I visited the provincial plant-protection service. It is putting out a tender for spraying hexacopters, 200 a year, for its village stations. Crews now walk wet rice and cane with knapsack sprayers, which is slow and exposes them to the chemical.

What they need:

- Carry 10 litres (10 kg) of spray and put it all out within five minutes, as a flat-fan spray.
- Take off at no more than 25 kg. Above that, pilots need another licence.
- Hover for ten minutes with a full tank, on packs the stations already own: 44.4 V, 16 Ah, 190 x 152 x 66 mm, 4.2 kg. Packs are changed at the field edge.
- Travel ready-filled with its battery in a pickup, in a space 1,050 mm square and 700 mm high. One person packs and unpacks it without tools.
- Fly planned rows by satellite positioning. The pilot must also be able to tell the front from across a field.
- Survive a touchdown at 1 m/s with a full tank. Landings on rough banks are normal.
- Stand up to spray mist, dust, 40 °C days and a daily rinse.
- Take the caps the stations keep for their canisters: DIN 61, S60 x 6 thread.

Bent arms and legs are the usual damage. Station mechanics have hand tools and a riveter and want a small stock of spares, and the tender gives marks for this.

Price decides most of the rest. Bids above about 6,000 US dollars a craft, without battery, lost last time. The service orders year by year, so we can't count on a second year to pay off expensive tooling.

How it is built, and by whom, is open.

# The design

**What 25 kg and ten minutes ask**

With 10 kg of liquid, the craft and its 4.2 kg pack may weigh 15 kg. My piece-by-piece sum comes to about 17.2 kg, an estimate still to be weighed. I therefore size everything for 27.2 kg, or 267 N. Each of the six rotors carries 44 N hovering. I want twice that for control, so each arm is designed for 90 N.

Hover power falls as the propellers grow. With 602 mm propellers I expect 80 A at 44.4 V, or 3,550 W. Using 85% of the pack gives 16 Ah x 0.85 / 80 A = 10.2 minutes. Propellers of 500 mm would need 1.2 times the power and give 8.5 minutes. The rotors stand 702 mm from the centre and from each other, which leaves 100 mm between tips.

**Getting two metres into a pickup**

Open, the craft spans 2,006 mm over the propeller discs. Arms that fold downward fail: the fold is 383 mm from the rotor and the arm only 402 mm above the ground, so an 80 mm motor would strike the floor. The arms fold sideways instead, on vertical pins.

A 90° fold still leaves about 1,130 x 1,080 mm over the motors. At 115° it is 920 x 843 mm. The price is a sequence. A fully folded motor lies where its neighbour's open tube was, so all arms go to about 90° first and then on to 115°. The blades also fold, along their arms.

**A lock that shows when it is home**

At full thrust the joint sees 90 N x 383 mm, less about 3 N m for the arm's own weight: 31 N m. The halves butt on a 38 mm face, and hinge pin and lock share the pull. The lock takes about 850 N.

A threaded sleeve could carry this, but it can be left half tightened. I use a sprung 7 mm pin across the arm, entering a hardened bush by 4.5 mm. Less its lead-in, it bears 850 / (7 x 4) = 30 MPa. The user holds the knob out while the arm swings open, then lets go; the knob stands off until the pin is home. Pin hole and lock seat are held within 0.04 mm in each half, so any two halves lock. The bush has 0.2 mm of play, which gives about 1 mm at the motor; thrust holds it to one side.

A disc spring loads two nylon washers with 500 N. Their drag of about 1 N m keeps a folded arm from swinging up to about 20° of tilt.

**Body and arms: metal or carbon**

Two plates 40 mm apart hold six root sockets. Carbon plates of equal thickness would save about 0.5 kg of their 1.2 kg. For the price aim I drew them in 7075 sheet, 2.5 mm below, where the legs attach, and 1.5 mm above, but the weight limit now calls for carbon.

The arm tubes are 6061, 30 x 1 mm. The worst place is the stub at the mouth of its root: 90 N x 482 mm = 43 N m, over a section modulus of 639 mm³, is 68 MPa against a yield of about 276. The rivet hole 7 mm further in, on the pulled underside, locally triples that to about 205 MPa; its fatigue life has to be worked out before release.

The side panels are vented phenolic laminate. A sealed body would trap the electronics' heat, so I let air and some mist in, varnish the distribution board and cut drains in the lower plate.

**Tank, spray and balance**

The tank hangs between the legs from two rails. Its floor slopes to the outlet, and two hollow baffles rise from below. The battery lies forward on a tray above it, because the tank's nose with the DIN 61 filler reaches rearward.

Four 110-015 tips give about 0.6 L/min each at 3 bar, so 10 litres last 4.2 minutes. A bought 24 V pump gives up to 5 L/min and 3.5 bar. The nozzles sit on the side and rear arms. The front pair carries red fittings instead, to show heading.

**Landing on rough banks**

The skids stand 540 mm apart on legs splayed 20°. I estimate 127 N m in a skid when a full craft lands on the skid ends at 1 m/s. An 18 mm tube in 7075 yields at 107 N m with a 1 mm wall and at 148 with 1.5 mm, so the skids get 1.5. The legs keep 1 mm and sit in slit clamps, so that a bent one can be changed.

**Drives and current**

| Axis | Needs | Has |
|---|---|---|
| Rotor, hovering full | 1.2 N m at 3,950 rpm | 1.6 N m rated |
| Rotor, full thrust | 2.4 N m at 5,600 rpm | 2.4 N m peak, so nothing to spare; at 25 kg the need falls to 2.2 |
| Pump, 2.4 L/min at 3 bar | 12 W hydraulic | 0.15 N m at 3,000 rpm = 47 W |

The motors drive directly, and their two 6900 bearings carry 90 N of thrust: one alone stands about 300 N, a quarter of its 1.27 kN static rating. Centrifugal force straightens the blades. Folding is by hand.

All motors at peak draw 270 A. The battery plug is rated 180 A continuous and 400 A peak, and pulling it isolates the craft. A shorted arm lead could draw more than the pack's rated 400 A and burn, so each arm has its own fuse on the distribution board. Rated 60 A and loaded to three quarters, it carries the motor's 45 A peak. Motors, controllers, blades, pump, hose fittings and electronics are bought, all but the distribution board.

**Leads and hoses through a fold**

Each arm's leads run in a 12 mm sleeve inside the tubes, 18.5 mm from the hinge axis. Folding draws at most 18.5 x 2.0 rad = 37 mm, and an S-bend in the body stores 42. A clip keeps the pull off the plug. Spray hoses run under the arms.

**Making 200 a year**

This quantity, ordered yearly, pays for no casting dies.

- The hinge halves, roots and pods are milled from 6061. The two hinge halves share three set-ups.
- The pod cap is sawn from an extruded profile, whose die costs far less than one for casting.
- The two body plates are laser cut, so every hole in them comes in one pass. Carbon ones have to be routed instead. Tubes are sawn, and those of the arms are drilled for rivets.
- The tank is rotationally moulded in HDPE. Blow moulding is quicker per piece but needs a dearer mould. Rotational moulding also forms blind sockets for the inserts, so no screw pierces the wall.
- The lid is vacuum formed, which needs only one-sided tooling.

**Assembly and repair**

Tank, pump and tray come first, then the leg frames on either side. The lower plate, with roots and electronics, screws onto the leg brackets. Side panels and upper plate close the body. Arms slide onto their stubs, are clamped and riveted, and plug in through the hatch. Lid and battery come last. The pack slides in from the front over a 12 mm lip.

All arms share the same shop-made parts apart from colour, and all four legs are alike. With the tank propped and the hose tie cut, the two legs of a side draw out downward with their skid, so the body stays closed. To change an arm, the mechanic takes off the lid, opens the lead clip, unplugs the arm, frees hose and propeller as needed, loosens one clamp screw and drills out one rivet.

**Check against the brief**

- 10 litres: met on an estimated 11.9 litres up to the filler; to be confirmed by filling.
- Emptied in five minutes: 4.2 minutes calculated, if the pump holds 3 bar at the tips; to be tested.
- Flat-fan spray: fitted. Nozzle spacing across the flight is uneven, 351, 702 and 351 mm, so the pattern is to be tested.
- 25 kg at take-off: missed, 27.2 kg estimated. Within the limit it lifts 7.8 litres. Carbon plates alone wouldn't close the gap. So 2.2 kg must come out: 0.5 kg with carbon plates after all, the rest from arm tubes, milled fittings and tank, to be worked out piece by piece against strength and price, then weighed.
- Ten minutes' hover: 10.2 calculated for mild air, with almost no margin. At 40 °C the air is about 8% thinner and hovering takes 4% more power, so 9.8 minutes: missed at 27.2 kg. At 25 kg it would be about 11; to be tested.
- Stations' packs: met in size and voltage, with 154 mm between the tray's lips for 152. They are changed by hand, with two straps and a plug to undo. Whether their plugs suit the craft's socket, and whether they give 270 A, is to be checked.
- Pickup space: met, 920 x 843 mm in 1,050 square, and 607 mm high over the antenna in 700. Friction alone holds the folded arms only up to about 0.35 g sideways, so a 25 mm webbing strap with a cam buckle, 3.5 m long, goes round the six motor pods. Pulled to 50 N, it presses each arm onto its stop with 50 N x 279 mm = 14 N m, where 1 g sideways asks about 3. In flight it stays in the pickup.
- One person, no tools: met for folding, though the sequence must be taught. Missed for loading: at 27 kg full, it takes two to lift it into the pickup. One person needs a roller ramp with a braked hand winch that holds the craft on the way up and down; its length, cranking effort and place in the pickup are still to be tested. The arms must be strapped first, as they can swing beyond about 20° of tilt.
- Satellite positioning: receiver fitted on a mast; to be tested. Front seen across a field: to be tested.
- Touchdown at 1 m/s: to be tested. The skids have 148 N m against 127. A nose-down landing loads the front legs hard; their bending has to be worked out against the 107 N m at which they yield. A drifting touchdown on one skid stresses the lower plate by an estimated 140 MPa per g, which yields at about 3.6 g. At the 5 g I take for the tank's inserts it would bend, so it must be stiffened at the leg brackets or the legs given more spring; a carbon plate has to be calculated anew.
- Mist, dust, heat and rinsing: to be tested. Flight controller, power module, receiver and antenna aren't specified as sealed yet, and must be. Wet carbon corrodes the aluminium it touches, so the carbon plates must be insulated from roots, brackets and other aluminium fittings.
- DIN 61 caps: met, the neck has the S60 x 6 thread. The tank needs air while it sprays. With the air valve in the cap, a canister cap without one would serve only for transport. The valve therefore sits in the roof of the tank's nose, in a welded-in fitting with its own seat, as the moulded wall is too uneven inside to seal on. So any cap serves.
- Repair with hand tools and riveter: met by layout for folding arms and legs. A bent stub or skid has to be changed together with the fittings bonded to it. The stock stays small, as each of these tubes fits every arm or side.
- 6,000 dollars: not costed, and the carbon plates count against it. The shared hinge set-ups, the formed lid and the rotationally moulded tank serve it. Before a bid all pieces must be costed, with moulds and profile die charged to the first year's 200.

Other weak spots: the pump hangs only 39 mm above the ground and needs a guard against stones, and an arm's fuse that trips falsely stops a rotor. That the fuses hold in flight, and that they break a full pack's short, is to be tested. They are soldered, so a blown one is changed with its board.

The model that follows doesn't have the carbon plates and other lighter pieces yet, nor the ramp, the strap for the folded arms, the pump's guard or the board's varnish. Weight, landing strength, the stubs' fatigue life, sealing, ramp and the fuses' tests all hold up its release.

design.py (build123d, millimetres) builds the pieces and their assembly, and ends with product, the parts list, where each made piece names the folder of its shop programs. Its other words: bodies: what moves as one, the first standing still; joins: how the copies of a body hold; joints: a tree, each at 0 in the pose drawn; after: joints that move first; holds_by: the pair that keeps a setting, or hand, or load; stops: copies that meet at the end of a range; springs: their two ends; cables: drawn only; order: each copy with the way it comes from, and how far; show: about six seconds of the product at work; comes_out: pulls right out; carries: the load of its use; yearly: how many are made in a year; spec: the ratings, loads, sizes and flows of such a product; drives: what moves each axis; tools: tool points with their payload; balances: it walks, flies, swims or balances; tolerances: datums, sizes and fits that matter, by piece. Part 1 of 4:

FILE: design.py
"""Agricultural spraying hexacopter, 10 litres: plate body, six arms that fold sideways, folding propellers.

The front (the red arms) is toward -y. In an arm's own frame x runs outward, y anticlockwise and z = 0 is the tube's axis.
In a leg's own frame z runs up the leg and x outboard.
"""

import functools
import math

from build123d import *


# Layout
ARMS = 6
RED_ARMS = (4, 5)  # the front pair; the other four carry the nozzles
ROTOR_R = 702
ARM_Z = 402
HINGE_R = 319
FOLD = 115

# Clearance holes. Every screw in metal takes thread locker
M3_CLEAR, M4_CLEAR = 3.4, 4.5
LEAD_IN = 0.5
BOND_PLAY, CLAMP_PLAY = 0.2, 0.1  # on the diameter of a bonded and of a slit socket; drawn tube is within 0.1
NYLOC = {3: (5.5, 2.4, 4), 5: (8, 4.7, 6.2)}  # ISO 10511: across flats, height of the hexagon, and over all
SINK_D = 8.96  # head of ISO 10642 M4

BODY_FLAT, BODY_FLAT_HALF = 202, 25  # the corner flat at each arm
BODY_GAP = 40
UPPER_T, LOWER_T, PANEL_T = 1.5, 2.5, 2  # a drifting touchdown on one skid bends the lower plate to 140 MPa a g, of 500
BODY_SIDE = BODY_FLAT * math.cos(math.radians(30)) + BODY_FLAT_HALF / 2
LOWER_TOP = ARM_Z - BODY_GAP / 2
LOWER_Z = LOWER_TOP - LOWER_T
UPPER_Z = ARM_Z + BODY_GAP / 2
UPPER_TOP = UPPER_Z + UPPER_T
HATCH_SIDE, HATCH_FLAT = 86, 92  # opening under the lid
PANEL_R, PANEL_L = 184, 159
TAB_W, TAB_AT, TAB_SLOT_L, TAB_SLOT_W = 9, 55, 14, 2.2
VENT_COLUMNS, VENT_ROWS, VENT_PITCH, VENT_W, VENT_H = 7, 3, 12, 6, 9
SPACER_R, SPACER_ANGLE, SPACER_D = 128, 14, 6
GROMMET_HOLE, GROMMET_BORE, GLAND_HOLE = 12, 8, 12.3  # the grommet passes the antenna's plug; gland M12 x 1.5
PUMP_GLAND = (-30, 152)
MAST_GROMMET = (-14, -135)
DRAIN_R, DRAIN_D = 165, 4

# Lid
LID_ROWS = [(0, 107, 113), (12, 106, 112), (28, 58, 61)]  # height, side, corner flat
LID_SHEET, LID_WALL, LID_EDGE = 2, 1.7, 4
GASKET_T, GASKET_SQUEEZE, GASKET_IN, GASKET_OUT = 3, 1, 2.5, 1.5
LID_Z = UPPER_TOP + GASKET_T - GASKET_SQUEEZE
LID_DRAFT = math.degrees(math.atan2(LID_ROWS[0][1] - LID_ROWS[1][1], LID_ROWS[1][0]))
LID_SCREW_ANGLES, LID_SCREW_Z = (30, 150, 270), 6
POST_BACK, POST_W, POST_H, POST_PITCH, POST_HOLE_R, POST_STEP = 92, 24, 12, 15, 97, 4.5

TUBE_D, TUBE_WALL = 30, 1
LEG_D, LEG_WALL, SKID_WALL = 18, 1, 1.5  # in 7075 a leg yields at 107 N m and a skid at 148; landing full on the skids' ends at 1 m/s asks 127
RAIL_D, RAIL_WALL = 12, 1
CABLE_BORE = 24
SLACK = [(108, 20), (142, -20)]  # the leads snake inside the body with 42 to spare, and folding draws 35
SLEEVE_LEADS_D, LEADS_AT_HINGE = 12, 5.5  # the braided sleeve round an arm's leads passes the hinge on the pin's side
RIVET_D, RIVET_HOLE, RIVET_HEAD, RIVET_BULB = 3, 3.1, 6.3, 4.3  # a blind rivet from below clocks and keeps each end of each arm tube
ROOT_RIVET_X, HINGE_RIVET_X, POD_RIVET_X = 13, 28, -68
TUBE_END_ROOM = 1  # each arm tube butts in its hinge half and is drilled from that end; its other end stands free of the shoulder

# Root socket
ROOT_FACE, ROOT_L, ROOT_W = 200, 28, 44
ROOT_BOSS_D, ROOT_BOSS_L, ROOT_SOCKET = 36, 20, 42
ROOT_WAIST_R, ROOT_WAIST = 9, 18.5
ROOT_SCREWS = [(x, y) for x in (-5, -23) for y in (-17.5, 17.5)]
ROOT_THREAD = 8

# Hinge
HALF_L, SLEEVE_D, COLLAR_L, COLLAR_D, HINGE_SOCKET = 52, 35, 15, 38, 40
PIN_Y, PIN_D, PIN_PLAY, KNUCKLE_R, KNUCKLE_H = 24, 6, 0.04, 7, 26
HEEL_R, HEEL_ANGLE = 14, 90 - FOLD / 2  # the heels meet when the arm is folded
RELIEF_R, TONGUE_T, THRUST_T, THRUST_D, FORK_PLAY = 10.4, 12, 1, 12, 0.3
FORK_FLOOR, FORK_ROOF = -TONGUE_T / 2 - THRUST_T, TONGUE_T / 2 + THRUST_T + FORK_PLAY
BORE_EDGE = 1.2  # the leads bend over it
LOCK_X, LOCK_FACE, LOCK_H, CHEEK_T, CHEEK_PLAY = 7.5, 21, 18, 10, 0.3
CHEEK_Y = LOCK_FACE + CHEEK_PLAY + CHEEK_T
EAR_Y, EAR_L, EAR_T, EAR_SCREW_Y = 27, 12, 14, 22.5
SLIT_W, SAW_D, SAW_ARBOR = 1.5, 40, 10
HINGE_SAW = (HALF_L - 15, EAR_Y + 5.5)  # where the slitting saw stops
CORNER_R, BLEND_R = 3.2, 4.5  # left by cutters of 6 and 8
# Nut and disc spring draw the pin's head onto the tongue with 500 N; the washers' 1.1 N m keeps a folded arm folded up to 20 degrees of tilt
PIN_HEAD_D, PIN_HEAD_T, PIN_SHANK, PIN_L, PIN_M = 10, 8, 20.5, 30, 5
PIN_RUN_OUT, PIN_RUN_OUT_D, PIN_RELIEF, PIN_RELIEF_D, PIN_SLOT = 0.8, 5.5, 1.2, 3.8, 1.5
DISC_D, DISC_BORE, DISC_T, DISC_H, PIN_WASHER_T = 12.5, 6.2, 0.7, 0.83, 1  # DIN 2093 A, 1 high when free
# The lock: a spring holds a hardened pin in a hardened bush, across the load; at full thrust it bears 850 N in shear, 30 MPa on the bush
LOCK_D, LOCK_PLAY, LOCK_IN, LOCK_TRAVEL, LOCK_SHOULDER = 7, 0.03, 4.5, 5, -3
LOCK_STEM_D, LOCK_M, LOCK_RELIEF, LOCK_RELIEF_D, LOCK_STUB = 4, 3, 1.2, 2.3, 1
LOCK_SEAT_D, LOCK_PRESS, LOCK_BUSH_L, LOCK_BUSH_PLAY = 10, 0.03, 5.5, 0.2
LOCK_SEAT_BAND = (-0.01, 0.006)  # H7 as cut, less the anodising
HINGE_POSITION = 0.04  # zone of the pin's hole and the lock's seat in each half, so that any two halves lock
GUIDE_D, GUIDE_H, GUIDE_END, GUIDE_ROOM, GUIDE_HOLE = 12, 9, 1.5, 6, 4.2
SPRING_D, SPRING_WIRE, SPRING_COILS, SPRING_FREE = 5.6, 0.5, 4.5, 13.5
SPRING_L = GUIDE_H - GUIDE_END - LOCK_SHOULDER
KNOB_D, KNOB_END, KNOB_GAP, KNOB_BORE = 16, 5, 1.5, 12.5
STUB_FROM = ROOT_FACE + ROOT_BOSS_L - ROOT_SOCKET + TUBE_END_ROOM
STUB_TO = HINGE_R - HALF_L + HINGE_SOCKET
STUB_L = STUB_TO - STUB_FROM
TUBE_FROM = HINGE_R + HALF_L - HINGE_SOCKET

# Motor pod
POD_D, POD_TOP, POD_BOTTOM, POD_WALL, DECK_T = 74, 9, -18, 3.5, 4
CLAMP_FROM, CLAMP_TO, CLAMP_W, CLAMP_LUG, CLAMP_GAP, NECK_R, TAPER_TO = -90, -46, 46, 8, 1, 30, -50
CLAMP_SCREWS = [(x, y) for x in (-83, -53) for y in (-19, 19)]
CLAMP_SEAT, CLAMP_SEAT_D, SCALLOP_R, SCALLOP_Y = 6, 6, 8, 20
COVER_T, COVER_D, COVER_PLAY = 3, 70, 0.3
COVER_SCREWS = [(x, y) for x in (-25, 25) for y in (-17, 17)]
BOSS_R, CHANNEL_W, CHANNEL_TO, COVER_TAB_W = 4.5, 18, -48, 22
POD_VENTS, POD_VENT_PITCH, POD_VENT_W, POD_VENT_H, POD_VENT_Z, POD_VENT_IN = 6, 6.5, 3.2, 12, -5, 24
LEAD_SLOT_X, LEAD_SLOT_L, LEAD_SLOT_W, PHASE_BEND = -26, 16, 8.6, 10.5
TUBE_L = ROTOR_R + CLAMP_TO - TUBE_END_ROOM - TUBE_FROM
ESC_D, ESC_W, ESC_H, ESC_PITCH, THERMAL_T = 63, 39, 13.5, 48, 0.5  # a controller made for the pod, which it fills
ESC_TALL, ESC_CAPACITORS_Y, ESC_NOSE, ESC_NOSE_W, ESC_SOCKETS_X = 19, 18, 30, 21, 22
BULLET_D, BULLET_PIN, BULLET_SLEEVE, BULLET_L, BULLET_PITCH, BULLET_Z = 3.5, 6, 4.8, 9, 5.5, 16.2

# Motor, from its mounting face
MOTOR_D, MOTOR_H, MOTOR_BASE_D, MOTOR_BASE_T, MOTOR_PCD, MOTOR_PILOT = 80, 45, 66, 5, 36, 26
STATOR_D, STATOR_Z, STATOR_H, SLOTS, POLES, AIR_GAP, MAGNET_T = 68, 12, 15, 24, 28, 0.3, 2.7
SHAFT_D, BEARING_D, BEARING_W, BEARING_TUBE_D, BEARING_Z = 10, 22, 6, 28, (5, 27)  # 6900 bearings
BELL_VENTS, BELL_VENT_Z, BELL_SEAM_Z, BELL_SEAM = 24, 32, 21, 0.6
MOTOR_SCREWS = [(x * MOTOR_PCD / 8**0.5, y * MOTOR_PCD / 8**0.5) for x in (-1, 1) for y in (-1, 1)]

# Propeller. The carbon blades are bought in balanced pairs; each pulls 1.5 kN at 5,600 rpm, 72 MPa at the edge of its eye, of 400 and more
PIVOT_R, HUB_T, HUB_END_R, HUB_MID_R, HUB_PLATE_T = 21, 5.5, 10, 15, 3
HUB_POST_L, HUB_POST_W, HUB_PILOT, HUB_SCREW_X = 28, 14, 8, 9
BLADE_ROOT_R, BLADE_ROOT_T, BLADE_EDGE, CAMBER = 11, 5, 1, 0.04
BUSH_D, BUSH_PLAY, BUSH_EDGE, BOLT_HOLE, BLADE_WASHER_D, BLADE_WASHER_T = 8, 0.2, 0.3, 5.1, 16, 1
WAVE_T, WAVE_GAP = 0.5, 0.7  # the wave washer sets the blade's drag; it presses in a gap of 0.5 to 0.9
BLADE_STACK = BLADE_ROOT_T + 2 * BLADE_WASHER_T + WAVE_GAP
BLADE_ROWS = [  # station, leading edge, trailing edge, pitch angle, thickness, 0 flat to 1 aerofoil
    (12, 11, -11, 0, 5, 0), (22, 12, -14, 6, 4.8, 0.4), (38, 17, -27, 17, 4.4, 0.9), (58, 20, -36, 20, 4.3, 1),
    (85, 20, -35, 17, 4.2, 1), (130, 17, -29, 13, 3.8, 1), (180, 14, -22, 10, 3.2, 1), (230, 10, -15, 8, 2.5, 1),
    (265, 8, -10, 7, 2, 1), (280, 4, -5, 7, 1.7, 1)]
BLADE_STATIONS = 28
TOE_IN = 2
BLADE_OPEN = 90 + TOE_IN
BLADE_RANGE = (-4, 200)
HUB_Z = POD_TOP + MOTOR_H

# Landing gear
SKID_X, SKID_L, FOAM_D, LEG_Y, SPLAY = 270, 494, 32, 66, 20
FOAM_WALL = (FOAM_D - LEG_D + 1) / 2  # stretched onto the skid
SKID_Z = FOAM_D / 2
SOCKET_D, LEG_EAR_X, LEG_EAR_T, LEG_EAR_L, LEG_SCREW_X = 23, 20, 12, 10, 16
LEG_SAW = (LEG_EAR_X + 5.5, 8)  # where the slitting saw stops
TEE_W, TEE_H, TEE_SHOULDER, TEE_FLOOR = 24, 46, 12, 11
FOAM_L = SKID_L / 2 - LEG_Y - TEE_W / 2
BRACKET_L, BRACKET_W, BRACKET_SHOULDER, BRACKET_H, BRACKET_FLOOR = 42, 40, 12, 44, 8
BRACKET_SCREWS = [(u, y) for u in (-12, 12) for y in (-15.5, 15.5)]
LEG_SPAN = (LOWER_Z - SKID_Z) / math.cos(math.radians(SPLAY))
LEG_TOP_X = SKID_X - LEG_SPAN * math.sin(math.radians(SPLAY))
LEG_L = LEG_SPAN - TEE_FLOOR - BRACKET_FLOOR
RAIL_Z, RAIL_OFFSET, RAIL_LUG_R, RAIL_LUG_W, RAIL_CLAMP_H = 292, 21, 9, 16, 25
RAIL_FROM, RAIL_TO = -78, 99
RAIL_L = RAIL_TO - RAIL_FROM
RAIL_UP = (RAIL_Z - SKID_Z + RAIL_OFFSET * math.sin(math.radians(SPLAY))) / math.cos(math.radians(SPLAY))
RAIL_X = SKID_X - RAIL_UP * math.sin(math.radians(SPLAY)) - RAIL_OFFSET * math.cos(math.radians(SPLAY))
HANGER_D, HANGER_W, HANGER_L, HANGER_REACH, HANGER_UNDER, HANGER_OVER = 17, 10, 31, 25, 7, 5
HANGER_Y = {-1: -40, 1: 92}  # each pair hangs behind its leg brackets, so that the liquid lies between the pairs and a driver passes
HANGER_EAR, HANGER_EAR_T, HANGER_SCREW_X = 16, 10, 12
HANGER_SAW = HANGER_EAR + 5.5  # where the slitting saw stops

# Tank
TRAY_T, TRAY_BEND_R, TRAY_LIP_H, TRAY_LIP_W, TRAY_LIP_PLAY = 2, 2, 12, 120, 1  # a lip before and one behind the battery
# Inserts in blind sockets, over which the wall closes; the most laden takes 210 N in a 5 g landing, 0.8 MPa on its knurl.
# They are melted in
NUT_D, NUT_L, NUT_HEAD, NUT_HEAD_D, NUT_THREAD, NUT_ROOM = 9, 10, 1.5, 12, 9.5, 1
TRAY_Z = RAIL_Z - HANGER_UNDER - TRAY_T
TANK_TOP, TANK_BOTTOM, TANK_WAIST, NOSE_TOP = TRAY_Z - NUT_HEAD, 115, 200, 256
TANK_WALL, TANK_EDGE, RIM_R = 3, 14, 6
FLOOR_FRONT, FLOOR_SLOPE, SUMP_Z, SUMP_HALF, SUMP_REAR = -117, 10, 95, 25, 50  # the floor funnels to the outlet from all sides
SUMP_FRONT = FLOOR_FRONT + (TANK_BOTTOM - SUMP_Z) / math.tan(math.radians(FLOOR_SLOPE))
TANK_FRONT_VIEW = [(SUMP_HALF, SUMP_Z), (106, TANK_BOTTOM), (150, TANK_WAIST), (146, TANK_TOP)]  # half width, height
NOSE_ROOT = 200
TANK_SIDE_VIEW = [(FLOOR_FRONT, TANK_BOTTOM), (SUMP_FRONT, SUMP_Z), (SUMP_REAR, SUMP_Z), (322, TANK_WAIST), (320, NOSE_TOP), (NOSE_ROOT, NOSE_TOP), (110, TANK_TOP), (-138, TANK_TOP), (-143, TANK_WAIST)]
TANK_TAPER = [(150, 86), (38, 322)]  # the nose narrows toward the filler: half width, y
SCOOP_L, SCOOP_Y, SCOOP_X, SCOOP_Z = 52, 13, 139, 222
RECESS_W, RECESS_Y, RECESS_Z = 184, -131, 210  # a shallow panel in the front
FLANK_NUT_Y, FLANK_NUT_Z = (-69, 54), 260
BAFFLES = [(125, 140, 56, 180), (205, 100, 48, 196)]  # hollow cross walls that rise from the underside, no deeper than wide: y, length, width, top
FILLER_Y, FILLER_D, FILLER_H, FILLER_PITCH, FILLER_BORE = 270, 60, 32, 6, 45  # DIN 61 neck, S60 x 6
OUTLET_Y, OUTLET_D, OUTLET_H, OUTLET_PITCH, OUTLET_BORE = 24, 30, 16, 2, 16  # M30 x 2
NECK_FLANGE, NECK_FLANGE_T, NECK_SPIGOT, NECK_PLAY = 8, 3, 4, 0.4  # both necks and the vent's seat are spin-welded on
CAP_D, CAP_H, CAP_END, CAP_TURNS = 68, 28, 2.5, 4.5
VENT_AT, VENT_D, VENT_BORE = (45, 222), 26, 18  # in the roof of the nose, so that any cap serves; the valve passes the bore
VENT_HOLE, VENT_R, VALVE_D, VALVE_STEM = 1.5, 4, 13, 2.5  # an umbrella valve lets air in and no liquid out
OUTLET_CAP_D, OUTLET_CAP_H, OUTLET_CAP_END, PORT_D, PORT_PITCH = 38, 22, 9, 13.16, 1.337  # G1/4 port
SEAL_T, SEAL_SQUEEZE = 2, 0.4
TANK_HANGERS = [(x * (RAIL_X - HANGER_REACH), HANGER_Y[y]) for x in (-1, 1) for y in (-1, 1)]
TRAY_W, TRAY_RIM = 264, 10
TRAY_HOLE = 6.5  # wide round the M4 screws, since the inserts move with the tank's shrinkage
BATTERY_SIZE, BATTERY_Y = (190, 152, 66), -38  # it lies forward to balance the liquid
STRAP_W, STRAP_T, STRAP_PITCH = 20, 1.2, 72
BATTERY_PAD_T, BATTERY_PAD_IN = 2, 6  # it grips the pack and keeps it off the metal
TRAY_TOP = TRAY_Z + TRAY_T
BATTERY_Z = TRAY_TOP + BATTERY_PAD_T

# Pump and plumbing
PUMP_AT, PUMP_PLATE_T, PUMP_PLATE_RIM = (-46, 92), 4, 8  # across, and down the floor from its front edge
PUMP_FEET = [(x, y) for x in (-12, 22) for y in (-32, 32)]
PUMP_PLATE_SCREWS = [(x, y) for x in (-36, 36) for y in (30, 74)]
PUMP_AXIS, PUMP_PORT_X, PUMP_PORT_Y, PUMP_PORT_Z, PUMP_FOOT_T = -29, -46, 23, -35, 6
HOSE_D, SUCTION_D = 8, 10
FITTING_D, FITTING_H, FITTING_COLLAR = {8: 13.8, 10: 16.8}, {8: 18.5, 10: 21}, {8: 2.5, 10: 3}  # by the tube's size; it goes in by FITTING_H
INLET_D, INLET_PITCH = 9.73, 0.907  # G1/8
ELBOW_AXIS, ELBOW_REACH, ELBOW_TURN = 17, 27, 110
TEE_D, TEE_ARM, TEE_STEM = 15, 19, 28
LEG_TEE_UP = 255
NOZZLE_PITCH, NOZZLE_FLANGE_T, NOZZLE_INLET, NOZZLE_STEM = 31, 5, (-24, -15), 57
TIE_R, TIE_W, TIE_T = 388, 3.6, 1.2

# Electronics
BOARD_SIDE, BOARD_T, BOARD_STANDOFF, DECK_STANDOFF, STANDOFF_AF = 56, 2, 10, 20, 5.5
BOARD_SCREWS = [(x, y) for x in (-40, 40) for y in (-23, 23)]
BOARD_Z = LOWER_TOP + BOARD_STANDOFF
BOARD_TOP = BOARD_Z + BOARD_T
DECK_Z = BOARD_TOP + DECK_STANDOFF
DECK_SIZE = (92, 58, 2)
# Right-angle board sockets: length, width and height; pitch and hole of the contacts; the anchor legs' lead over them, pitch and hole
XT60PW = ((17, 15.6, 8.2), 7.2, 2.7, 6, 13.5, (1.7, 0.6))
XT30PW = ((16, 10.2, 5.2), 5, 1.9, 5, 11, (1, 1))
XT60_SIZE, XT60_PIN_R, XT30_PIN_R, PLUG_L = XT60PW[0], 41, 47, 12
OUTLET_ANGLES = (90, 270)  # XT30 sockets for pump driver and power module, in two corners of the board
BATTERY_PADS, BATTERY_PAD_HOLE = [(-9, 22), (9, 22)], 6.5
FUSE_SIZE, FUSES = (8, 15, 6), [(11 * k - 27.5, -2) for k in range(ARMS)]  # one for each arm, in a row between the sockets
CLIP_AT, CLIP_BORE, CLIP_W, CLIP_T = (74, 11), 8.4, 8, 1.5  # a clip on a post squeezes each arm's leads and takes their pull off the plug
LEAD_Z = BOARD_TOP + XT60_SIZE[2] / 2
MAIN_Y, MAIN_SIZE, MAIN_PITCH, MAIN_FLANGE_T, MAIN_PINS = 128, (36, 18), 46, 5, 18
PLUG_GRIP = 0.04  # interference of a plug or plug-in stem in its socket
CONTROLLER_SIZE, PAD_T = (45, 60, 16), 3
POWER_SIZE, RECEIVER_SIZE, MODULE_R = (28, 40, 11), (25, 45, 12), 96
AERIAL_D, AERIAL_TIP, AERIAL_SIDE = 1.2, 31, 46  # the metal plates screen the receiver, so its two aerials are taped to a side panel, one upright and one level
DRIVER_SIZE, DRIVER_R = (40, 32, 18), 104
MAST_AT, MAST_D, MAST_L = (-28, -158), 6, 153
FOOT_REACH, FOOT_W, FOOT_T, FOOT_POST_D, FOOT_H, FOOT_SOCKET = 13, 8, 5, 14, 32, 20
SEAT_D, SEAT_T, SEAT_HUB_D, SEAT_H, SEAT_SOCKET = 36, 2, 10, 14, 10
PUCK_D, PUCK_H = 52, 14
MAST_Z = UPPER_TOP + FOOT_H - FOOT_SOCKET
SEAT_Z = MAST_Z + MAST_L - SEAT_SOCKET

UP = (Align.CENTER, Align.CENTER, Align.MIN)
DOWN = (Align.CENTER, Align.CENTER, Align.MAX)
X, Y, Z = Vector(1, 0, 0), Vector(0, 1, 0), Vector(0, 0, 1)


# ---------------------------------------------------------------- features and outlines

def polar(r, angle, side=0):
    """The point r out and side across on the ray at that angle."""
    c, s = math.cos(math.radians(angle)), math.sin(math.radians(angle))
    return (r * c - side * s, r * s + side * c)


def facing(point, way):
    """A place whose z axis points that way."""
    return Location(Plane(origin=point, z_dir=way))


def boss(d, start, way, length, mode=Mode.ADD):
    with Locations(facing(start, way)):
        Cylinder(d / 2, length, align=UP, mode=mode)


def hole(d, start, way, depth, lead_in=0):
    boss(d, start, way, depth, Mode.SUBTRACT)
    if lead_in:
        with Locations(facing(start, way)):
            Cone(d / 2 + lead_in, d / 2, lead_in, align=UP, mode=Mode.SUBTRACT)


def corners(sketch, inside=True):
    """The sharp corners of a sketch's outline that turn inward, or outward."""
    face, found = sketch.faces()[0], []
    for vertex in face.outer_wire().vertices():
        a, b = [(e % 0 if (e @ 0 - Vector(vertex)).length < 1e-4 else -(e % 1)) for e in face.outer_wire().edges() if e.distance_to(vertex) < 1e-4]
        if a.get_angle(b) < 175 and face.is_inside(Vector(vertex) + (a + b).normalized() * 0.05) != inside:
            found.append(vertex)
    return found


def cut_hexagon(side, flat):
    """A hexagon whose corners, which point along the arms, are cut flat."""
    half = 2 * (side - flat * math.cos(math.radians(30)))
    return [polar(flat, 60 * k, s * half) for k in range(ARMS) for s in (-1, 1)]


def band(x0, x1, y0, y1, mode=Mode.ADD, r=0):
    """A rectangle from corner to corner."""
    with Locations(((x0 + x1) / 2, (y0 + y1) / 2)):
        RectangleRounded(abs(x1 - x0), abs(y1 - y0), r, mode=mode) if r else Rectangle(abs(x1 - x0), abs(y1 - y0), mode=mode)


def turned(points):
    """A flat profile of (radius, height), to be revolved about z."""
    with BuildSketch(Plane.XZ) as profile:
        Polygon(*points, align=None)
    return profile.sketch


def make_tube(d, wall, length, rivets=()):
    with BuildPart() as tube:
        with BuildSketch():
            Circle(d / 2)
            Circle(d / 2 - wall, mode=Mode.SUBTRACT)
        extrude(amount=length)
        for z in rivets:
            hole(RIVET_HOLE, (0, 0, z), X, d)
    return tube.part


# ---------------------------------------------------------------- body

ROOT_HOLES = [polar(ROOT_FACE + x, 60 * k, y) for k in range(ARMS) for x, y in ROOT_SCREWS]
SPACERS = [polar(SPACER_R, 60 * k + s * SPACER_ANGLE) for k in range(ARMS) for s in (-1, 1)]
LEGS = [(sx, sy) for sx in (-1, 1) for sy in (-1, 1)]
BRACKET_HOLES = [(sx * LEG_TOP_X + u, sy * LEG_Y + y) for sx, sy in LEGS for u, y in BRACKET_SCREWS]
POST_HOLES = [polar(POST_HOLE_R, a, s * POST_PITCH / 2) for a in LID_SCREW_ANGLES for s in (-1, 1)]
FOOT_HOLES = [polar(FOOT_REACH, 45 + 90 * k) for k in range(4)]
MAST_HOLES = [(MAST_AT[0] + x, MAST_AT[1] + y) for x, y in FOOT_HOLES]
MAIN_HOLES = [(s * MAIN_PITCH / 2, MAIN_Y) for s in (-1, 1)]
CLIP_POSTS = [polar(CLIP_AT[0], 60 * k, CLIP_AT[1]) for k in range(ARMS)]
DRAINS = [polar(DRAIN_R, a) for a in (90, 270)]


def plate_outline():
    """What both body plates share: the outline, the panels' slots and the holes for roots and spacers."""
    with BuildSketch() as plate:
        Polygon(*cut_hexagon(BODY_SIDE, BODY_FLAT), align=None)
        fillet(plate.vertices(), 8)
        with PolarLocations(PANEL_R, ARMS, 30):
            with Locations((0, -TAB_AT), (0, TAB_AT)):
                SlotOverall(TAB_SLOT_L, TAB_SLOT_W, rotation=90, mode=Mode.SUBTRACT)
        with Locations(*ROOT_HOLES, *SPACERS):
            Circle(M3_CLEAR / 2, mode=Mode.SUBTRACT)
    return plate.sketch


def make_upper_plate():
    with BuildPart() as plate:
        extrude(plate_outline(), UPPER_T)
        with BuildSketch() as hatch:
            Polygon(*cut_hexagon(HATCH_SIDE, HATCH_FLAT), align=None)
            fillet(hatch.vertices(), 10)
            with Locations(*POST_HOLES, *MAST_HOLES):
                Circle(M3_CLEAR / 2)
            with Locations(MAST_GROMMET):
                Circle(GROMMET_HOLE / 2)
        extrude(amount=UPPER_T, mode=Mode.SUBTRACT)
    return plate.part


def make_lower_plate():
    with BuildPart() as plate:
        extrude(plate_outline(), LOWER_T)
        with BuildSketch():
            with Locations(*BOARD_SCREWS, *CLIP_POSTS, *MAIN_HOLES):
                Circle(M3_CLEAR / 2)
            with Locations(*BRACKET_HOLES):
                Circle(M4_CLEAR / 2)
            with Locations(*DRAINS):
                Circle(DRAIN_D / 2)
            with Locations(PUMP_GLAND):
                Circle(GLAND_HOLE / 2)
            with Locations((0, MAIN_Y)):  # battery socket
                RectangleRounded(MAIN_SIZE[0] + 0.6, MAIN_SIZE[1] + 0.6, 2.2)
        extrude(amount=LOWER_T, mode=Mode.SUBTRACT)
    return plate.part


def make_side_panel():
    with BuildPart() as panel:
        with BuildSketch() as outline:
            Rectangle(PANEL_L, BODY_GAP)
            for x in (-TAB_AT, TAB_AT):
                band(x - TAB_W / 2, x + TAB_W / 2, -BODY_GAP / 2 - LOWER_T, BODY_GAP / 2 + UPPER_T)
            fillet(corners(outline.sketch_local), 1.1)
            with GridLocations(VENT_PITCH, VENT_PITCH, VENT_COLUMNS, VENT_ROWS):
                RectangleRounded(VENT_W, VENT_H, 1.6, mode=Mode.SUBTRACT)
        extrude(amount=PANEL_T)
    return panel.part


@functools.cache
def lid_body(inset, below=0):
    """The lid's skirt, facets and top, set in by inset, and run on below the rim."""
    (z0, side0, flat0), (z1, side1, flat1), (z2, side2, flat2) = LID_ROWS
    slope, draft = math.atan2(z2 - z1, side1 - side2), math.radians(LID_DRAFT)
    wall, flare = inset / math.cos(draft), below * math.tan(draft)
    sink = (inset / math.sin(slope) - wall) / (1 / math.tan(slope) - math.tan(draft))
    eave, crown = wall - sink * math.tan(draft), inset * math.tan(slope / 2)
    rows = [(z0 - below, side0 - wall + flare, flat0 - wall + flare), (z1 - sink, side1 - eave, flat1 - eave), (z2 - inset, side2 - crown, flat2 - crown)]
    with BuildPart() as lid:
        for z, side, flat in rows:
            with BuildSketch(Plane.XY.offset(z)):
                Polygon(*cut_hexagon(side, flat), align=None)
        loft(ruled=True)
        fillet([e for e in lid.edges() if e.center().Z > z0 - below + 1], LID_EDGE - inset)
    return lid.part


def lid_screw_place(angle):
    """On the outside of the skirt, z pointing out of it."""
    r = LID_ROWS[0][1] - LID_SCREW_Z * math.tan(math.radians(LID_DRAFT))
    return Rot(0, 0, angle) * Pos(r, 0, LID_SCREW_Z) * Rot(0, 90 - LID_DRAFT, 0)


def make_lid():
    outside, inside = lid_body(0), lid_body(LID_WALL, 2)
    with BuildPart() as lid:
        add(outside)
        add(inside, mode=Mode.SUBTRACT)
        with Locations(*map(lid_screw_place, LID_SCREW_ANGLES)):
            Cylinder(M3_CLEAR / 2, 8, mode=Mode.SUBTRACT)
    return lid.part


def make_lid_gasket():
    _, side, flat = LID_ROWS[0]
    with BuildPart() as gasket:
        with BuildSketch() as ring:
            Polygon(*cut_hexagon(side + GASKET_OUT, flat + GASKET_OUT), align=None)
            Polygon(*cut_hexagon(side - GASKET_IN, flat - GASKET_IN), align=None, mode=Mode.SUBTRACT)
            fillet(ring.vertices(), LID_EDGE)
        extrude(amount=GASKET_T)
    return gasket.part


POST_SCREW = Pos(0, 0, LID_Z - UPPER_TOP) * lid_screw_place(0) * Pos(0, 0, -LID_WALL)


def make_lid_post():
    """Drawn where it stands on the plate, along +x. Its face leans with the skirt, and its foot steps back for the gasket."""
    face = lambda z: POST_SCREW.position.X + (POST_SCREW.position.Z - z) * math.tan(math.radians(LID_DRAFT))
    foot = LID_ROWS[0][1] - GASKET_IN - 0.5
    with BuildPart() as post:
        with BuildSketch(Plane.XZ):
            Polygon((POST_BACK, 0), (foot - 1, 0), (face(POST_STEP + 0.5), POST_STEP + 0.5), (face(POST_H), POST_H), (POST_BACK, POST_H), align=None)
        extrude(amount=POST_W / 2, both=True)
        for s in (-1, 1):
            hole(3, (POST_HOLE_R, s * POST_PITCH / 2, 0), Z, POST_H)
        with Locations(POST_SCREW):
            Cylinder(1.5, 40, mode=Mode.SUBTRACT)
    return post.part


def make_root():
    with BuildPart() as root:
        with BuildSketch(Plane.YZ) as block:
            RectangleRounded(ROOT_W, BODY_GAP, 1.5)
            with Locations((-ROOT_WAIST - ROOT_WAIST_R, 0), (ROOT_WAIST + ROOT_WAIST_R, 0)):
                Circle(ROOT_WAIST_R, mode=Mode.SUBTRACT)
        extrude(amount=-ROOT_L)
        boss(ROOT_BOSS_D, (0, 0, 0), X, ROOT_BOSS_L)
        hole(TUBE_D + BOND_PLAY, (ROOT_BOSS_L, 0, 0), -X, ROOT_SOCKET, LEAD_IN)
        hole(CABLE_BORE, (-ROOT_L, 0, 0), X, ROOT_L, BORE_EDGE)
        hole(RIVET_HOLE, (ROOT_RIVET_X, 0, 0), -Z, ROOT_BOSS_D)
        for x, y in ROOT_SCREWS:
            for s in (-1, 1):
                hole(3, (x, y, s * BODY_GAP / 2), -s * Z, ROOT_THREAD)
                hole(2.5, (x, y, s * BODY_GAP / 2), -s * Z, ROOT_THREAD + 2)
    return root.part


# ---------------------------------------------------------------- hinge

STUB_RIVETS = [STUB_TO - r for r in (HINGE_R - HINGE_RIVET_X, ROOT_FACE + ROOT_RIVET_X)]
TUBE_RIVETS = [r - TUBE_FROM for r in (HINGE_R + HINGE_RIVET_X, ROTOR_R + POD_RIVET_X)]


def make_stub_tube():
    return make_tube(TUBE_D, TUBE_WALL, STUB_L, STUB_RIVETS)


def make_arm_tube():
    return make_tube(TUBE_D, TUBE_WALL, TUBE_L, TUBE_RIVETS)


def hinge_half(way):
    """Sleeve, collar, knuckle, heel and clamp of the half that lies toward way (+1 outward, -1 inward) from the joint face."""
    fixed = way < 0
    side = CHEEK_Y if fixed else LOCK_FACE
    heel = polar(HEEL_R, HEEL_ANGLE)
    with BuildPart() as half:
        with BuildSketch(Plane.YZ.offset(way * COLLAR_L)) as sleeve:
            Circle(SLEEVE_D / 2)
            band(-EAR_Y, 0, -EAR_T / 2, EAR_T / 2)
            fillet(corners(sleeve.sketch_local), BLEND_R)
        extrude(amount=way * (HALF_L - COLLAR_L))
        with BuildSketch(Plane.YZ) as collar:
            Circle(COLLAR_D / 2)
            band(0, PIN_Y + HEEL_R, -KNUCKLE_H / 2, KNUCKLE_H / 2)
            band(-side, 0, -LOCK_H / 2, LOCK_H / 2)
            fillet(corners(collar.sketch_local), BLEND_R)
        extrude(amount=COLLAR_L, both=True)
        with BuildSketch() as plan:
            Polygon((0, -side), (way * COLLAR_L, -side), (way * COLLAR_L, -SLEEVE_D / 2), (way * (HALF_L - EAR_L), -SLEEVE_D / 2),
                    (way * (HALF_L - EAR_L), -EAR_Y), (way * (HALF_L + 5), -EAR_Y), (way * (HALF_L + 5), PIN_Y + 5), (way * COLLAR_L, PIN_Y + 5),
                    (way * heel[0], PIN_Y + heel[1]), (0, PIN_Y), align=None)
            with Locations((0, PIN_Y)):
                Circle(KNUCKLE_R)
            fillet([v for v in corners(plan.sketch_local) if v.Y < PIN_Y + 4.5], CORNER_R)
            if fixed:  # the cheek that carries the lock
                band(0, COLLAR_L, -CHEEK_Y, CHEEK_T - CHEEK_Y)
                chamfer([v for v in plan.vertices() if abs(v.Y + CHEEK_Y) < 0.01], 1.5)
        extrude(amount=COLLAR_D, both=True, mode=Mode.INTERSECT)
        hole(TUBE_D + CLAMP_PLAY, (way * HALF_L, 0, 0), -way * X, HINGE_SOCKET, LEAD_IN)
        hole(CABLE_BORE, (0, 0, 0), way * X, HALF_L, BORE_EDGE)
        hole(RIVET_HOLE, (way * HINGE_RIVET_X, 0, 0), -Z, SLEEVE_D)
        with BuildSketch():
            SlotCenterPoint((way * (HINGE_SAW[0] + SAW_D), -HINGE_SAW[1]), (way * HINGE_SAW[0], -HINGE_SAW[1]), SAW_D)
        extrude(amount=SLIT_W / 2, both=True, mode=Mode.SUBTRACT)
        ear = (way * (HALF_L - EAR_L / 2), -EAR_SCREW_Y, EAR_T / 2)
        hole(M4_CLEAR, ear, -Z, EAR_T / 2)
        hole(4, ear, -Z, EAR_T)
        hole(PIN_D, (0, PIN_Y, -KNUCKLE_H), Z, 2 * KNUCKLE_H)
    return half.part


def make_fixed_hinge():
    blank = hinge_half(-1)
    with BuildPart() as half:
        add(blank)
        with BuildSketch(Plane.YZ.offset(-RELIEF_R)):  # the fork's gap
            band(PIN_Y - RELIEF_R, PIN_Y + 2 * HEEL_R, FORK_FLOOR, FORK_ROOF, r=CORNER_R)
        extrude(amount=2 * RELIEF_R, mode=Mode.SUBTRACT)
        hole(PIN_HEAD_D, (0, PIN_Y, KNUCKLE_H / 2), -Z, KNUCKLE_H / 2, 0.3)
        hole(LOCK_SEAT_D, (LOCK_X, -CHEEK_Y, 0), Y, CHEEK_T, 0.3)
    return half.part


def make_moving_hinge():
    blank = hinge_half(1)
    with BuildPart() as half:
        add(blank)
        with BuildSketch(Plane.YZ.offset(-RELIEF_R)):  # leaves the tongue
            for s in (-1, 1):
                band(PIN_Y - RELIEF_R, PIN_Y + 2 * HEEL_R, s * TONGUE_T / 2, s * COLLAR_D, r=CORNER_R)
        extrude(amount=2 * RELIEF_R, mode=Mode.SUBTRACT)
        hole(LOCK_SEAT_D, (LOCK_X, -LOCK_FACE, 0), Y, LOCK_BUSH_L, 0.3)
    return half.part


def make_hinge_pin():
    """z = 0 bears on the upper thrust washer. The head runs in the fork's upper cheek, the shank in the tongue and the lower cheek."""
    head, r, neck, relief = (PIN_HEAD_D - PIN_PLAY) / 2, (PIN_D - PIN_PLAY) / 2, PIN_RELIEF_D / 2, -PIN_SHANK - PIN_RELIEF
    with BuildPart() as pin:
        revolve(turned([(0, PIN_HEAD_T), (head - LEAD_IN, PIN_HEAD_T), (head, PIN_HEAD_T - LEAD_IN), (head, 0),
                        (PIN_RUN_OUT_D / 2, 0), (PIN_RUN_OUT_D / 2, -PIN_RUN_OUT), (r, -PIN_RUN_OUT),  # run-out for the grinding wheel
                        (r, 0.3 - PIN_SHANK), (r - 0.3, -PIN_SHANK), (neck, -PIN_SHANK), (neck, relief), (PIN_M / 2, relief),
                        (PIN_M / 2, LEAD_IN - PIN_L), (PIN_M / 2 - LEAD_IN, -PIN_L), (0, -PIN_L)]), Axis.Z)
        with Locations((0, 0, PIN_HEAD_T)):  # a driver holds it here while the nut is set
            Box(2 * PIN_HEAD_D, PIN_SLOT, PIN_SLOT, align=DOWN, mode=Mode.SUBTRACT)
    return pin.part


LOCK_TIP, LOCK_TOP = -CHEEK_T - CHEEK_PLAY - LOCK_IN, GUIDE_H + KNOB_END + LOCK_STUB


def make_lock_pin():
    """In the lock's pin, guide and knob z = 0 is the outer face of the cheek, and the arm is locked."""
    r, stem, neck, end, relief = (LOCK_D - LOCK_PLAY) / 2, LOCK_STEM_D / 2, LOCK_RELIEF_D / 2, LOCK_M / 2, GUIDE_H + LOCK_RELIEF
    with BuildPart() as pin:
        revolve(turned([(0, LOCK_TIP), (r - LEAD_IN, LOCK_TIP), (r, LOCK_TIP + LEAD_IN), (r, LOCK_SHOULDER), (stem, LOCK_SHOULDER), (stem, GUIDE_H),
                        (neck, GUIDE_H), (neck, relief), (end, relief), (end, LOCK_TOP - 0.3), (end - 0.3, LOCK_TOP), (0, LOCK_TOP)]), Axis.Z)
    return pin.part


def make_lock_guide():
    """Pressed into the cheek up to its collar. The step in its bore ends the pin's travel, so that the pin can't be lost."""
    seat, r = (LOCK_SEAT_D + LOCK_PRESS) / 2, GUIDE_D / 2
    with BuildPart() as guide:
        revolve(turned([(0, -CHEEK_T), (seat - 0.3, -CHEEK_T), (seat, 1 - CHEEK_T), (seat, 0), (r, 0), (r, GUIDE_H - LEAD_IN), (r - LEAD_IN, GUIDE_H), (0, GUIDE_H)]), Axis.Z)
        hole(LOCK_D, (0, 0, -CHEEK_T), Z, CHEEK_T + LOCK_SHOULDER + LOCK_TRAVEL, 0.3)
        hole(GUIDE_ROOM, (0, 0, 0), Z, GUIDE_H - GUIDE_END)
        hole(GUIDE_HOLE, (0, 0, 0), Z, GUIDE_H)
    return guide.part


def make_lock_spring():
    return make_tube(SPRING_D, SPRING_WIRE, SPRING_L)


def make_lock_bush():
    """Its mouth is at z = 0."""
    with BuildPart() as bush:
        Cylinder((LOCK_SEAT_D + LOCK_PRESS) / 2, LOCK_BUSH_L, align=DOWN)
        chamfer(bush.edges().filter_by(GeomType.CIRCLE), 0.4)
        hole(LOCK_D + LOCK_BUSH_PLAY, (0, 0, 0), -Z, LOCK_BUSH_L, 0.3)
    return bush.part


def make_lock_knob():
    """A knurled cup over the guide; it stands off visibly until the pin is home."""
    with BuildPart() as knob:
        boss(KNOB_D, (0, 0, KNOB_GAP), Z, GUIDE_H + KNOB_END - KNOB_GAP)
        chamfer(knob.edges().filter_by(GeomType.CIRCLE), LEAD_IN)
        hole(KNOB_BORE, (0, 0, 0), Z, GUIDE_H)
        hole(LOCK_M, (0, 0, GUIDE_H), Z, KNOB_END)
    return knob.part


# ---------------------------------------------------------------- motor pod

def clamp_section(way):
    """Half of the tube clamp across the arm: a saddle whose flanks run out to the screws. way: +1 the cap, -1 the pod."""
    r, corner = SLEEVE_D / 2, Vector(CLAMP_W / 2, CLAMP_LUG)
    touch = polar(r, math.degrees(math.atan2(corner.Y, corner.X) + math.acos(r / corner.length)))
    with BuildSketch(Plane.YZ.offset(CLAMP_FROM)) as section:
        with BuildLine():
            flank = [(CLAMP_W / 2, CLAMP_GAP / 2), (corner.X, corner.Y), touch]
            Polyline(*[(-y, way * z) for y, z in flank[::-1]], *[(y, way * z) for y, z in flank])
            ThreePointArc((touch[0], way * touch[1]), (0, way * r), (-touch[0], way * touch[1]))
        make_face()
        Circle(TUBE_D / 2, mode=Mode.SUBTRACT)
    return section.sketch


def scallops():
    for s in (-1, 1):
        hole(2 * SCALLOP_R, ((CLAMP_FROM + CLAMP_TO) / 2, s * (SCALLOP_Y + SCALLOP_R), -SLEEVE_D), Z, 2 * SLEEVE_D)


def cover_outline(grow=0):
    with BuildSketch() as outline:
        Circle(COVER_D / 2 + grow)
        band(CHANNEL_TO + COVER_PLAY - grow, 0, -COVER_TAB_W / 2 - grow, COVER_TAB_W / 2 + grow, r=BLEND_R - COVER_PLAY + grow)
        fillet(corners(outline.sketch_local), 3 - grow)
    return outline.sketch


def make_pod():
    saddle, recess = clamp_section(-1), cover_outline(COVER_PLAY)
    with BuildPart() as pod:
        with BuildSketch(Plane.XY.offset(POD_BOTTOM)) as plan:
            Circle(POD_D / 2)
            band(TAPER_TO, 0, -CLAMP_W / 2, CLAMP_W / 2)
            fillet(corners(plan.sketch_local), NECK_R)
        extrude(amount=POD_TOP - POD_BOTTOM)
        with BuildSketch(Plane.YZ.offset(CLAMP_TO)):  # room for the tube's end
            Circle(TUBE_D / 2)
            band(-CLAMP_W, CLAMP_W, -CLAMP_GAP / 2, CLAMP_W)
        extrude(amount=CLAMP_FROM, mode=Mode.SUBTRACT)
        extrude(saddle, TAPER_TO - CLAMP_FROM, dir=X)
        scallops()
        with BuildSketch(Plane.XY.offset(POD_BOTTOM)):
            Circle(POD_D / 2 - POD_WALL)
            band(CHANNEL_TO, 0, -CHANNEL_W / 2, CHANNEL_W / 2)
            for x, y in COVER_SCREWS:  # bosses that run into the wall
                SlotCenterPoint((1.5 * x, y), (x, y), 2 * BOSS_R, mode=Mode.SUBTRACT)
            offset(amount=-BLEND_R)
            offset(amount=BLEND_R)
        extrude(amount=POD_TOP - DECK_T - POD_BOTTOM, mode=Mode.SUBTRACT)
        extrude(recess.moved(Pos(0, 0, POD_BOTTOM)), COVER_T, dir=Z, mode=Mode.SUBTRACT)
        hole(MOTOR_PILOT, (0, 0, POD_TOP), -Z, DECK_T, LEAD_IN)
        with BuildSketch(Plane.XY.offset(POD_TOP)):
            with Locations(*MOTOR_SCREWS):
                Circle(M4_CLEAR / 2)
            with Locations((LEAD_SLOT_X, 0)):
                SlotOverall(LEAD_SLOT_L, LEAD_SLOT_W, rotation=90)
        extrude(amount=-DECK_T, mode=Mode.SUBTRACT)
        for s in (-1, 1):
            with BuildSketch(Plane.XZ.offset(s * POD_VENT_IN)):
                with Locations((0, POD_VENT_Z)):
                    with GridLocations(POD_VENT_PITCH, 0, POD_VENTS, 1):
                        SlotOverall(POD_VENT_H, POD_VENT_W, rotation=90)
            extrude(amount=s * POD_D, mode=Mode.SUBTRACT)
        for x, y in CLAMP_SCREWS:
            hole(3, (x, y, 0), -Z, SLEEVE_D)
        hole(RIVET_HOLE, (POD_RIVET_X, 0, 0), -Z, SLEEVE_D)
        for x, y in COVER_SCREWS:
            hole(3, (x, y, POD_BOTTOM + COVER_T), Z, ROOT_THREAD)
            hole(2.5, (x, y, POD_BOTTOM + COVER_T), Z, ROOT_THREAD + 2)
    return pod.part


def make_pod_cap():
    saddle = clamp_section(1)
    with BuildPart() as cap:
        extrude(saddle, CLAMP_TO - CLAMP_FROM - CLAMP_GAP / 2, dir=X)
        scallops()
        for x, y in CLAMP_SCREWS:
            hole(M3_CLEAR, (x, y, 0), Z, SLEEVE_D)
            hole(CLAMP_SEAT_D, (x, y, CLAMP_SEAT), Z, SLEEVE_D)
    return cap.part


ESC_SCREWS = [(0, s * ESC_PITCH / 2) for s in (-1, 1)]
NOZZLE_SCREWS = [(0, s * NOZZLE_PITCH / 2) for s in (-1, 1)]


def make_pod_cover():
    outline = cover_outline()
    with BuildPart() as cover:
        extrude(outline, COVER_T)
        for x, y in COVER_SCREWS + ESC_SCREWS:
            hole(M3_CLEAR, (x, y, 0), Z, COVER_T)
        for x, y in NOZZLE_SCREWS:
            hole(3, (x, y, 0), Z, COVER_T)
    return cover.part


def esc_outline():
    """Round toward the vents, flat toward the cover's bosses, with a nose between the outer two."""
    with BuildSketch() as outline:
        Circle(ESC_D / 2)
        Rectangle(ESC_W, 2 * ESC_D, mode=Mode.INTERSECT)
        band(0, ESC_NOSE, -ESC_NOSE_W / 2, ESC_NOSE_W / 2)
        fillet(corners(outline.sketch_local, False), 3)
        fillet(corners(outline.sketch_local), 2)
    return outline.sketch


def make_thermal_pad():
    """It leads the speed controller's heat into the cover, and keeps it off the tips of the nozzle's screws."""
    outline = esc_outline()
    with BuildPart() as pad:
        extrude(outline, THERMAL_T, dir=Z)
        for x, y in ESC_SCREWS + NOZZLE_SCREWS:
            hole(4, (x, y, 0), Z, THERMAL_T)
    return pad.part


BULLETS = [(ESC_SOCKETS_X, i * BULLET_PITCH, BULLET_Z) for i in (-1, 0, 1)]


def make_esc():
    """Its capacitors stand along both flanks and its three phase sockets in the nose; the motor's screws and leads lie in the well between."""
    outline = esc_outline()
    with BuildPart() as esc:
        extrude(outline, ESC_TALL, dir=Z)
        with BuildSketch(Plane.XY.offset(ESC_H)):
            band(-ESC_D, ESC_SOCKETS_X, -ESC_CAPACITORS_Y, ESC_CAPACITORS_Y)
        extrude(amount=ESC_TALL, mode=Mode.SUBTRACT)
        for socket in BULLETS:
            hole(BULLET_D, socket, X, BULLET_PIN + 0.5)
        for x, y in ESC_SCREWS:
            hole(3, (x, y, 0), Z, 6)
    return esc.part


def make_phase_plug():
    with BuildPart() as plug:
        boss(BULLET_D + PLUG_GRIP, (0, 0, 0), X, BULLET_PIN)
        chamfer(plug.edges().sort_by(Axis.X)[-1], LEAD_IN)
        boss(BULLET_SLEEVE, (0, 0, 0), -X, BULLET_L)
    return plug.part


# ---------------------------------------------------------------- motor, one bought unit

TUBE_TOP = BEARING_Z[1] + BEARING_W
YOKE_D = 48


def make_motor_base():
    with BuildPart() as base:
        revolve(turned([(BEARING_D / 2, -1.5), (MOTOR_PILOT / 2 - 0.5, -1.5), (MOTOR_PILOT / 2 - 0.03, -1), (MOTOR_PILOT / 2 - 0.03, 0), (MOTOR_BASE_D / 2, 0), (MOTOR_BASE_D / 2, MOTOR_BASE_T),
                        (21, MOTOR_BASE_T), (21, 7.5), (16, 7.5), (16, STATOR_Z), (BEARING_TUBE_D / 2, STATOR_Z), (BEARING_TUBE_D / 2, TUBE_TOP), (BEARING_D / 2, TUBE_TOP),
                        (BEARING_D / 2, BEARING_Z[1]), (9.5, BEARING_Z[1]), (9.5, BEARING_Z[0] + BEARING_W), (BEARING_D / 2, BEARING_Z[0] + BEARING_W)]), Axis.Z)
        with BuildSketch():  # windows for air and for the leads
            with PolarLocations(-LEAD_SLOT_X, 4):
                SlotOverall(LEAD_SLOT_L, LEAD_SLOT_W, rotation=90)
        extrude(amount=MOTOR_BASE_T, mode=Mode.SUBTRACT)
        for x, y in MOTOR_SCREWS:
            hole(4, (x, y, 0), Z, 7)
    return base.part


def make_motor_stator():
    with BuildPart() as stator:
        with BuildSketch(Plane.XY.offset(STATOR_Z)):
            Circle(STATOR_D / 2)
            Circle(STATOR_D / 2 - 1.2, mode=Mode.SUBTRACT)
            with PolarLocations(STATOR_D / 2, SLOTS, 180 / SLOTS):
                Rectangle(4, 1.8, mode=Mode.SUBTRACT)
            with PolarLocations((STATOR_D + YOKE_D) / 4 - 0.7, SLOTS):
                Rectangle((STATOR_D - YOKE_D) / 2, 2.6)
            Circle(YOKE_D / 2)
            with PolarLocations(18.5, 6):
                Circle(2.8, mode=Mode.SUBTRACT)
            Circle(BEARING_TUBE_D / 2, mode=Mode.SUBTRACT)
        extrude(amount=STATOR_H)
    return stator.part

def make_motor_windings():
    with BuildPart() as coils:
        with BuildSketch(Plane.YZ.offset(YOKE_D / 2 + 0.2)):
            with Locations((0, STATOR_Z + STATOR_H / 2)):
                RectangleRounded(6, STATOR_H + 7, 2.5)
                Rectangle(2.6, STATOR_H, mode=Mode.SUBTRACT)
        coil = extrude(amount=8.2, mode=Mode.PRIVATE)
        with PolarLocations(0, SLOTS):
            add(coil)
        with BuildSketch(Plane.XY.offset(STATOR_Z - 3)):  # the ring that joins the coils
            Circle(YOKE_D / 2 + 2)
            Circle(YOKE_D / 2 - 1, mode=Mode.SUBTRACT)
        extrude(amount=2)
    return coils.part


RING_R = STATOR_D / 2 + AIR_GAP + MAGNET_T


def make_motor_bell():
    r = MOTOR_D / 2
    with BuildPart() as bell:
        revolve(turned([(0, MOTOR_H + 3), (HUB_PILOT / 2 - 0.5, MOTOR_H + 3), (HUB_PILOT / 2 - 0.02, MOTOR_H + 2.5), (HUB_PILOT / 2 - 0.02, MOTOR_H), (15, MOTOR_H), (15, MOTOR_H - 2), (r - 5, 38.5), (r - 1.5, 36.5), (r, 34),
                        (r, BELL_SEAM_Z + BELL_SEAM), (r - BELL_SEAM, BELL_SEAM_Z), (r, BELL_SEAM_Z - BELL_SEAM),  # the seam between cap and magnet ring
                        (r, 12), (r - 1, 8), (r - 4, 4), (r - 6, 4), (RING_R, 9), (RING_R, 33), (r - 6, 36.5), (14, 40.5), (14, 35), (6.5, 35), (6.5, TUBE_TOP),
                        (SHAFT_D / 2, TUBE_TOP), (SHAFT_D / 2, BEARING_Z[0]), (6.5, BEARING_Z[0]), (6.5, 3.8), (3.5, 3.8), (3.5, 1), (0, 1)]), Axis.Z)
        with Locations((0, 0, BELL_VENT_Z)):
            with PolarLocations(r - 1.5, BELL_VENTS):
                Box(6, 5.5, 3, mode=Mode.SUBTRACT)
        for s in (-1, 1):
            hole(4, (s * HUB_SCREW_X, 0, MOTOR_H), -Z, 8)
    return bell.part


def make_motor_magnets():
    with BuildPart() as magnets:
        with BuildSketch(Plane.XY.offset(STATOR_Z)):
            Circle(RING_R)
            Circle(RING_R - MAGNET_T, mode=Mode.SUBTRACT)
            with PolarLocations(RING_R - MAGNET_T, POLES):
                Rectangle(3, 1.4, mode=Mode.SUBTRACT)
        extrude(amount=STATOR_H)
    return magnets.part


def make_ring(bore, outside, height):
    with BuildPart() as ring:
        Cylinder(outside / 2, height, align=UP)
        Hole(bore / 2)
    return ring.part


# ---------------------------------------------------------------- propeller

def hub_outline():
    lean = math.degrees(math.asin((HUB_MID_R - HUB_END_R) / PIVOT_R))
    (mid_x, mid_y), (end_x, end_y) = polar(HUB_MID_R, lean), polar(HUB_END_R, lean)
    side = [(end_x, -PIVOT_R - end_y), (mid_x, -mid_y), (mid_x, mid_y), (end_x, PIVOT_R + end_y)]
    with BuildSketch() as outline:
        with BuildLine():
            for s in (-1, 1):
                a, b, c, d = [(s * x, s * y) for x, y in side]
                Line(a, b)
                ThreePointArc(b, (s * HUB_MID_R, 0), c)
                Line(c, d)
                ThreePointArc(d, (0, s * (PIVOT_R + HUB_END_R)), (-d[0], d[1]))
        make_face()
    return outline.sketch


def make_hub():
    outline = hub_outline()
    with BuildPart() as hub:
        extrude(outline, HUB_T, dir=Z)
        with BuildSketch(Plane.XY.offset(HUB_T)):
            SlotOverall(HUB_POST_L, HUB_POST_W)
        extrude(amount=BLADE_STACK)
        hole(HUB_PILOT, (0, 0, 0), Z, HUB_T + BLADE_STACK, LEAD_IN)
        for s in (-1, 1):
            hole(M4_CLEAR, (s * HUB_SCREW_X, 0, 0), Z, HUB_T + BLADE_STACK)
            hole(5, (0, s * PIVOT_R, 0), Z, HUB_T)
    return hub.part


def make_hub_plate():
    outline = hub_outline()
    with BuildPart() as plate:
        extrude(outline, HUB_PLATE_T, dir=Z)
        hole(HUB_PILOT, (0, 0, 0), Z, HUB_PLATE_T)
        for s in (-1, 1):
            hole(M4_CLEAR, (s * HUB_SCREW_X, 0, 0), Z, HUB_PLATE_T)
            hole(BOLT_HOLE, (0, s * PIVOT_R, 0), Z, HUB_PLATE_T)
    return plate.part


def make_blade_bush():
    """As long as the hub's post, so that the bolt is tightened home on metal and the hub plate stays flat."""
    with BuildPart() as bush:
        Cylinder(BUSH_D / 2, BLADE_STACK, align=UP)
        chamfer(bush.edges().filter_by(GeomType.CIRCLE), BUSH_EDGE)
        Hole(BOLT_HOLE / 2)
    return bush.part


def blade_rows():
    """The blade's rows at even steps, on curves that never overshoot the given ones."""
    rates = [[(v - u) / (b[0] - a[0]) for u, v in zip(a, b)] for a, b in zip(BLADE_ROWS, BLADE_ROWS[1:])]
    slopes = [[1, 0, 0, 0, 0, 0], *([2 * p * q / (p + q) if p * q > 0 else 0 for p, q in zip(a, b)] for a, b in zip(rates, rates[1:])), rates[-1]]
    for i in range(BLADE_STATIONS):
        x = BLADE_ROWS[0][0] + (BLADE_ROWS[-1][0] - BLADE_ROWS[0][0]) * i / (BLADE_STATIONS - 1)
        k = max(j for j in range(len(rates)) if BLADE_ROWS[j][0] <= x)
        h = BLADE_ROWS[k + 1][0] - BLADE_ROWS[k][0]
        t = (x - BLADE_ROWS[k][0]) / h
        yield [(1 + 2 * t) * (1 - t) ** 2 * a + t * (1 - t) ** 2 * h * p + t * t * (3 - 2 * t) * b + t * t * (t - 1) * h * q for a, b, p, q in zip(BLADE_ROWS[k], BLADE_ROWS[k + 1], slopes[k], slopes[k + 1])]


def blade_line(row, side, hand):
    """Points from the leading to the trailing edge on the back (+1), the face (-1) or the mean line (0)."""
    x, lead, trail, pitch, thick, foil = row
    points = []
    for u in (0, 0.06, 0.16, 0.3, 0.5, 0.75, 1):
        y = lead + (trail - lead) * u
        mean = y * math.tan(math.radians(pitch)) + foil * CAMBER * (lead - trail) * (4 * u * (1 - u) - 1)
        full = BLADE_EDGE + (thick - BLADE_EDGE) * math.sin(math.pi * u**0.6)
        points.append(Vector(x, hand * y, mean + side * (foil * full + (1 - foil) * thick) / 2))
    return points


def blade_curve(points):
    return Edge.make_spline(points, parameters=[0, 0.08, 0.18, 0.31, 0.5, 0.75, 1])


@functools.cache
def make_blade(hand):
    """hand +1 turns anticlockwise seen from above; -1 is its mirror image."""
    with BuildPart() as blade:
        if hand < 0:
            add(mirror(make_blade(1), Plane.XZ, mode=Mode.PRIVATE))
            return blade.part
        sections = []
        for row in blade_rows():
            back, face = blade_line(row, 1, hand), blade_line(row, -1, hand)
            sections.append(Wire([blade_curve(back), Edge.make_line(back[-1], face[-1]), blade_curve(face), Edge.make_line(face[0], back[0])]))
        add(Solid.make_loft(sections))
        with BuildSketch():
            Circle(BLADE_ROOT_R)
            band(0, BLADE_ROWS[0][0], -BLADE_ROOT_R, BLADE_ROOT_R)
            Circle((BUSH_D + BUSH_PLAY) / 2, mode=Mode.SUBTRACT)
        extrude(amount=BLADE_ROOT_T / 2, both=True)
    return blade.part
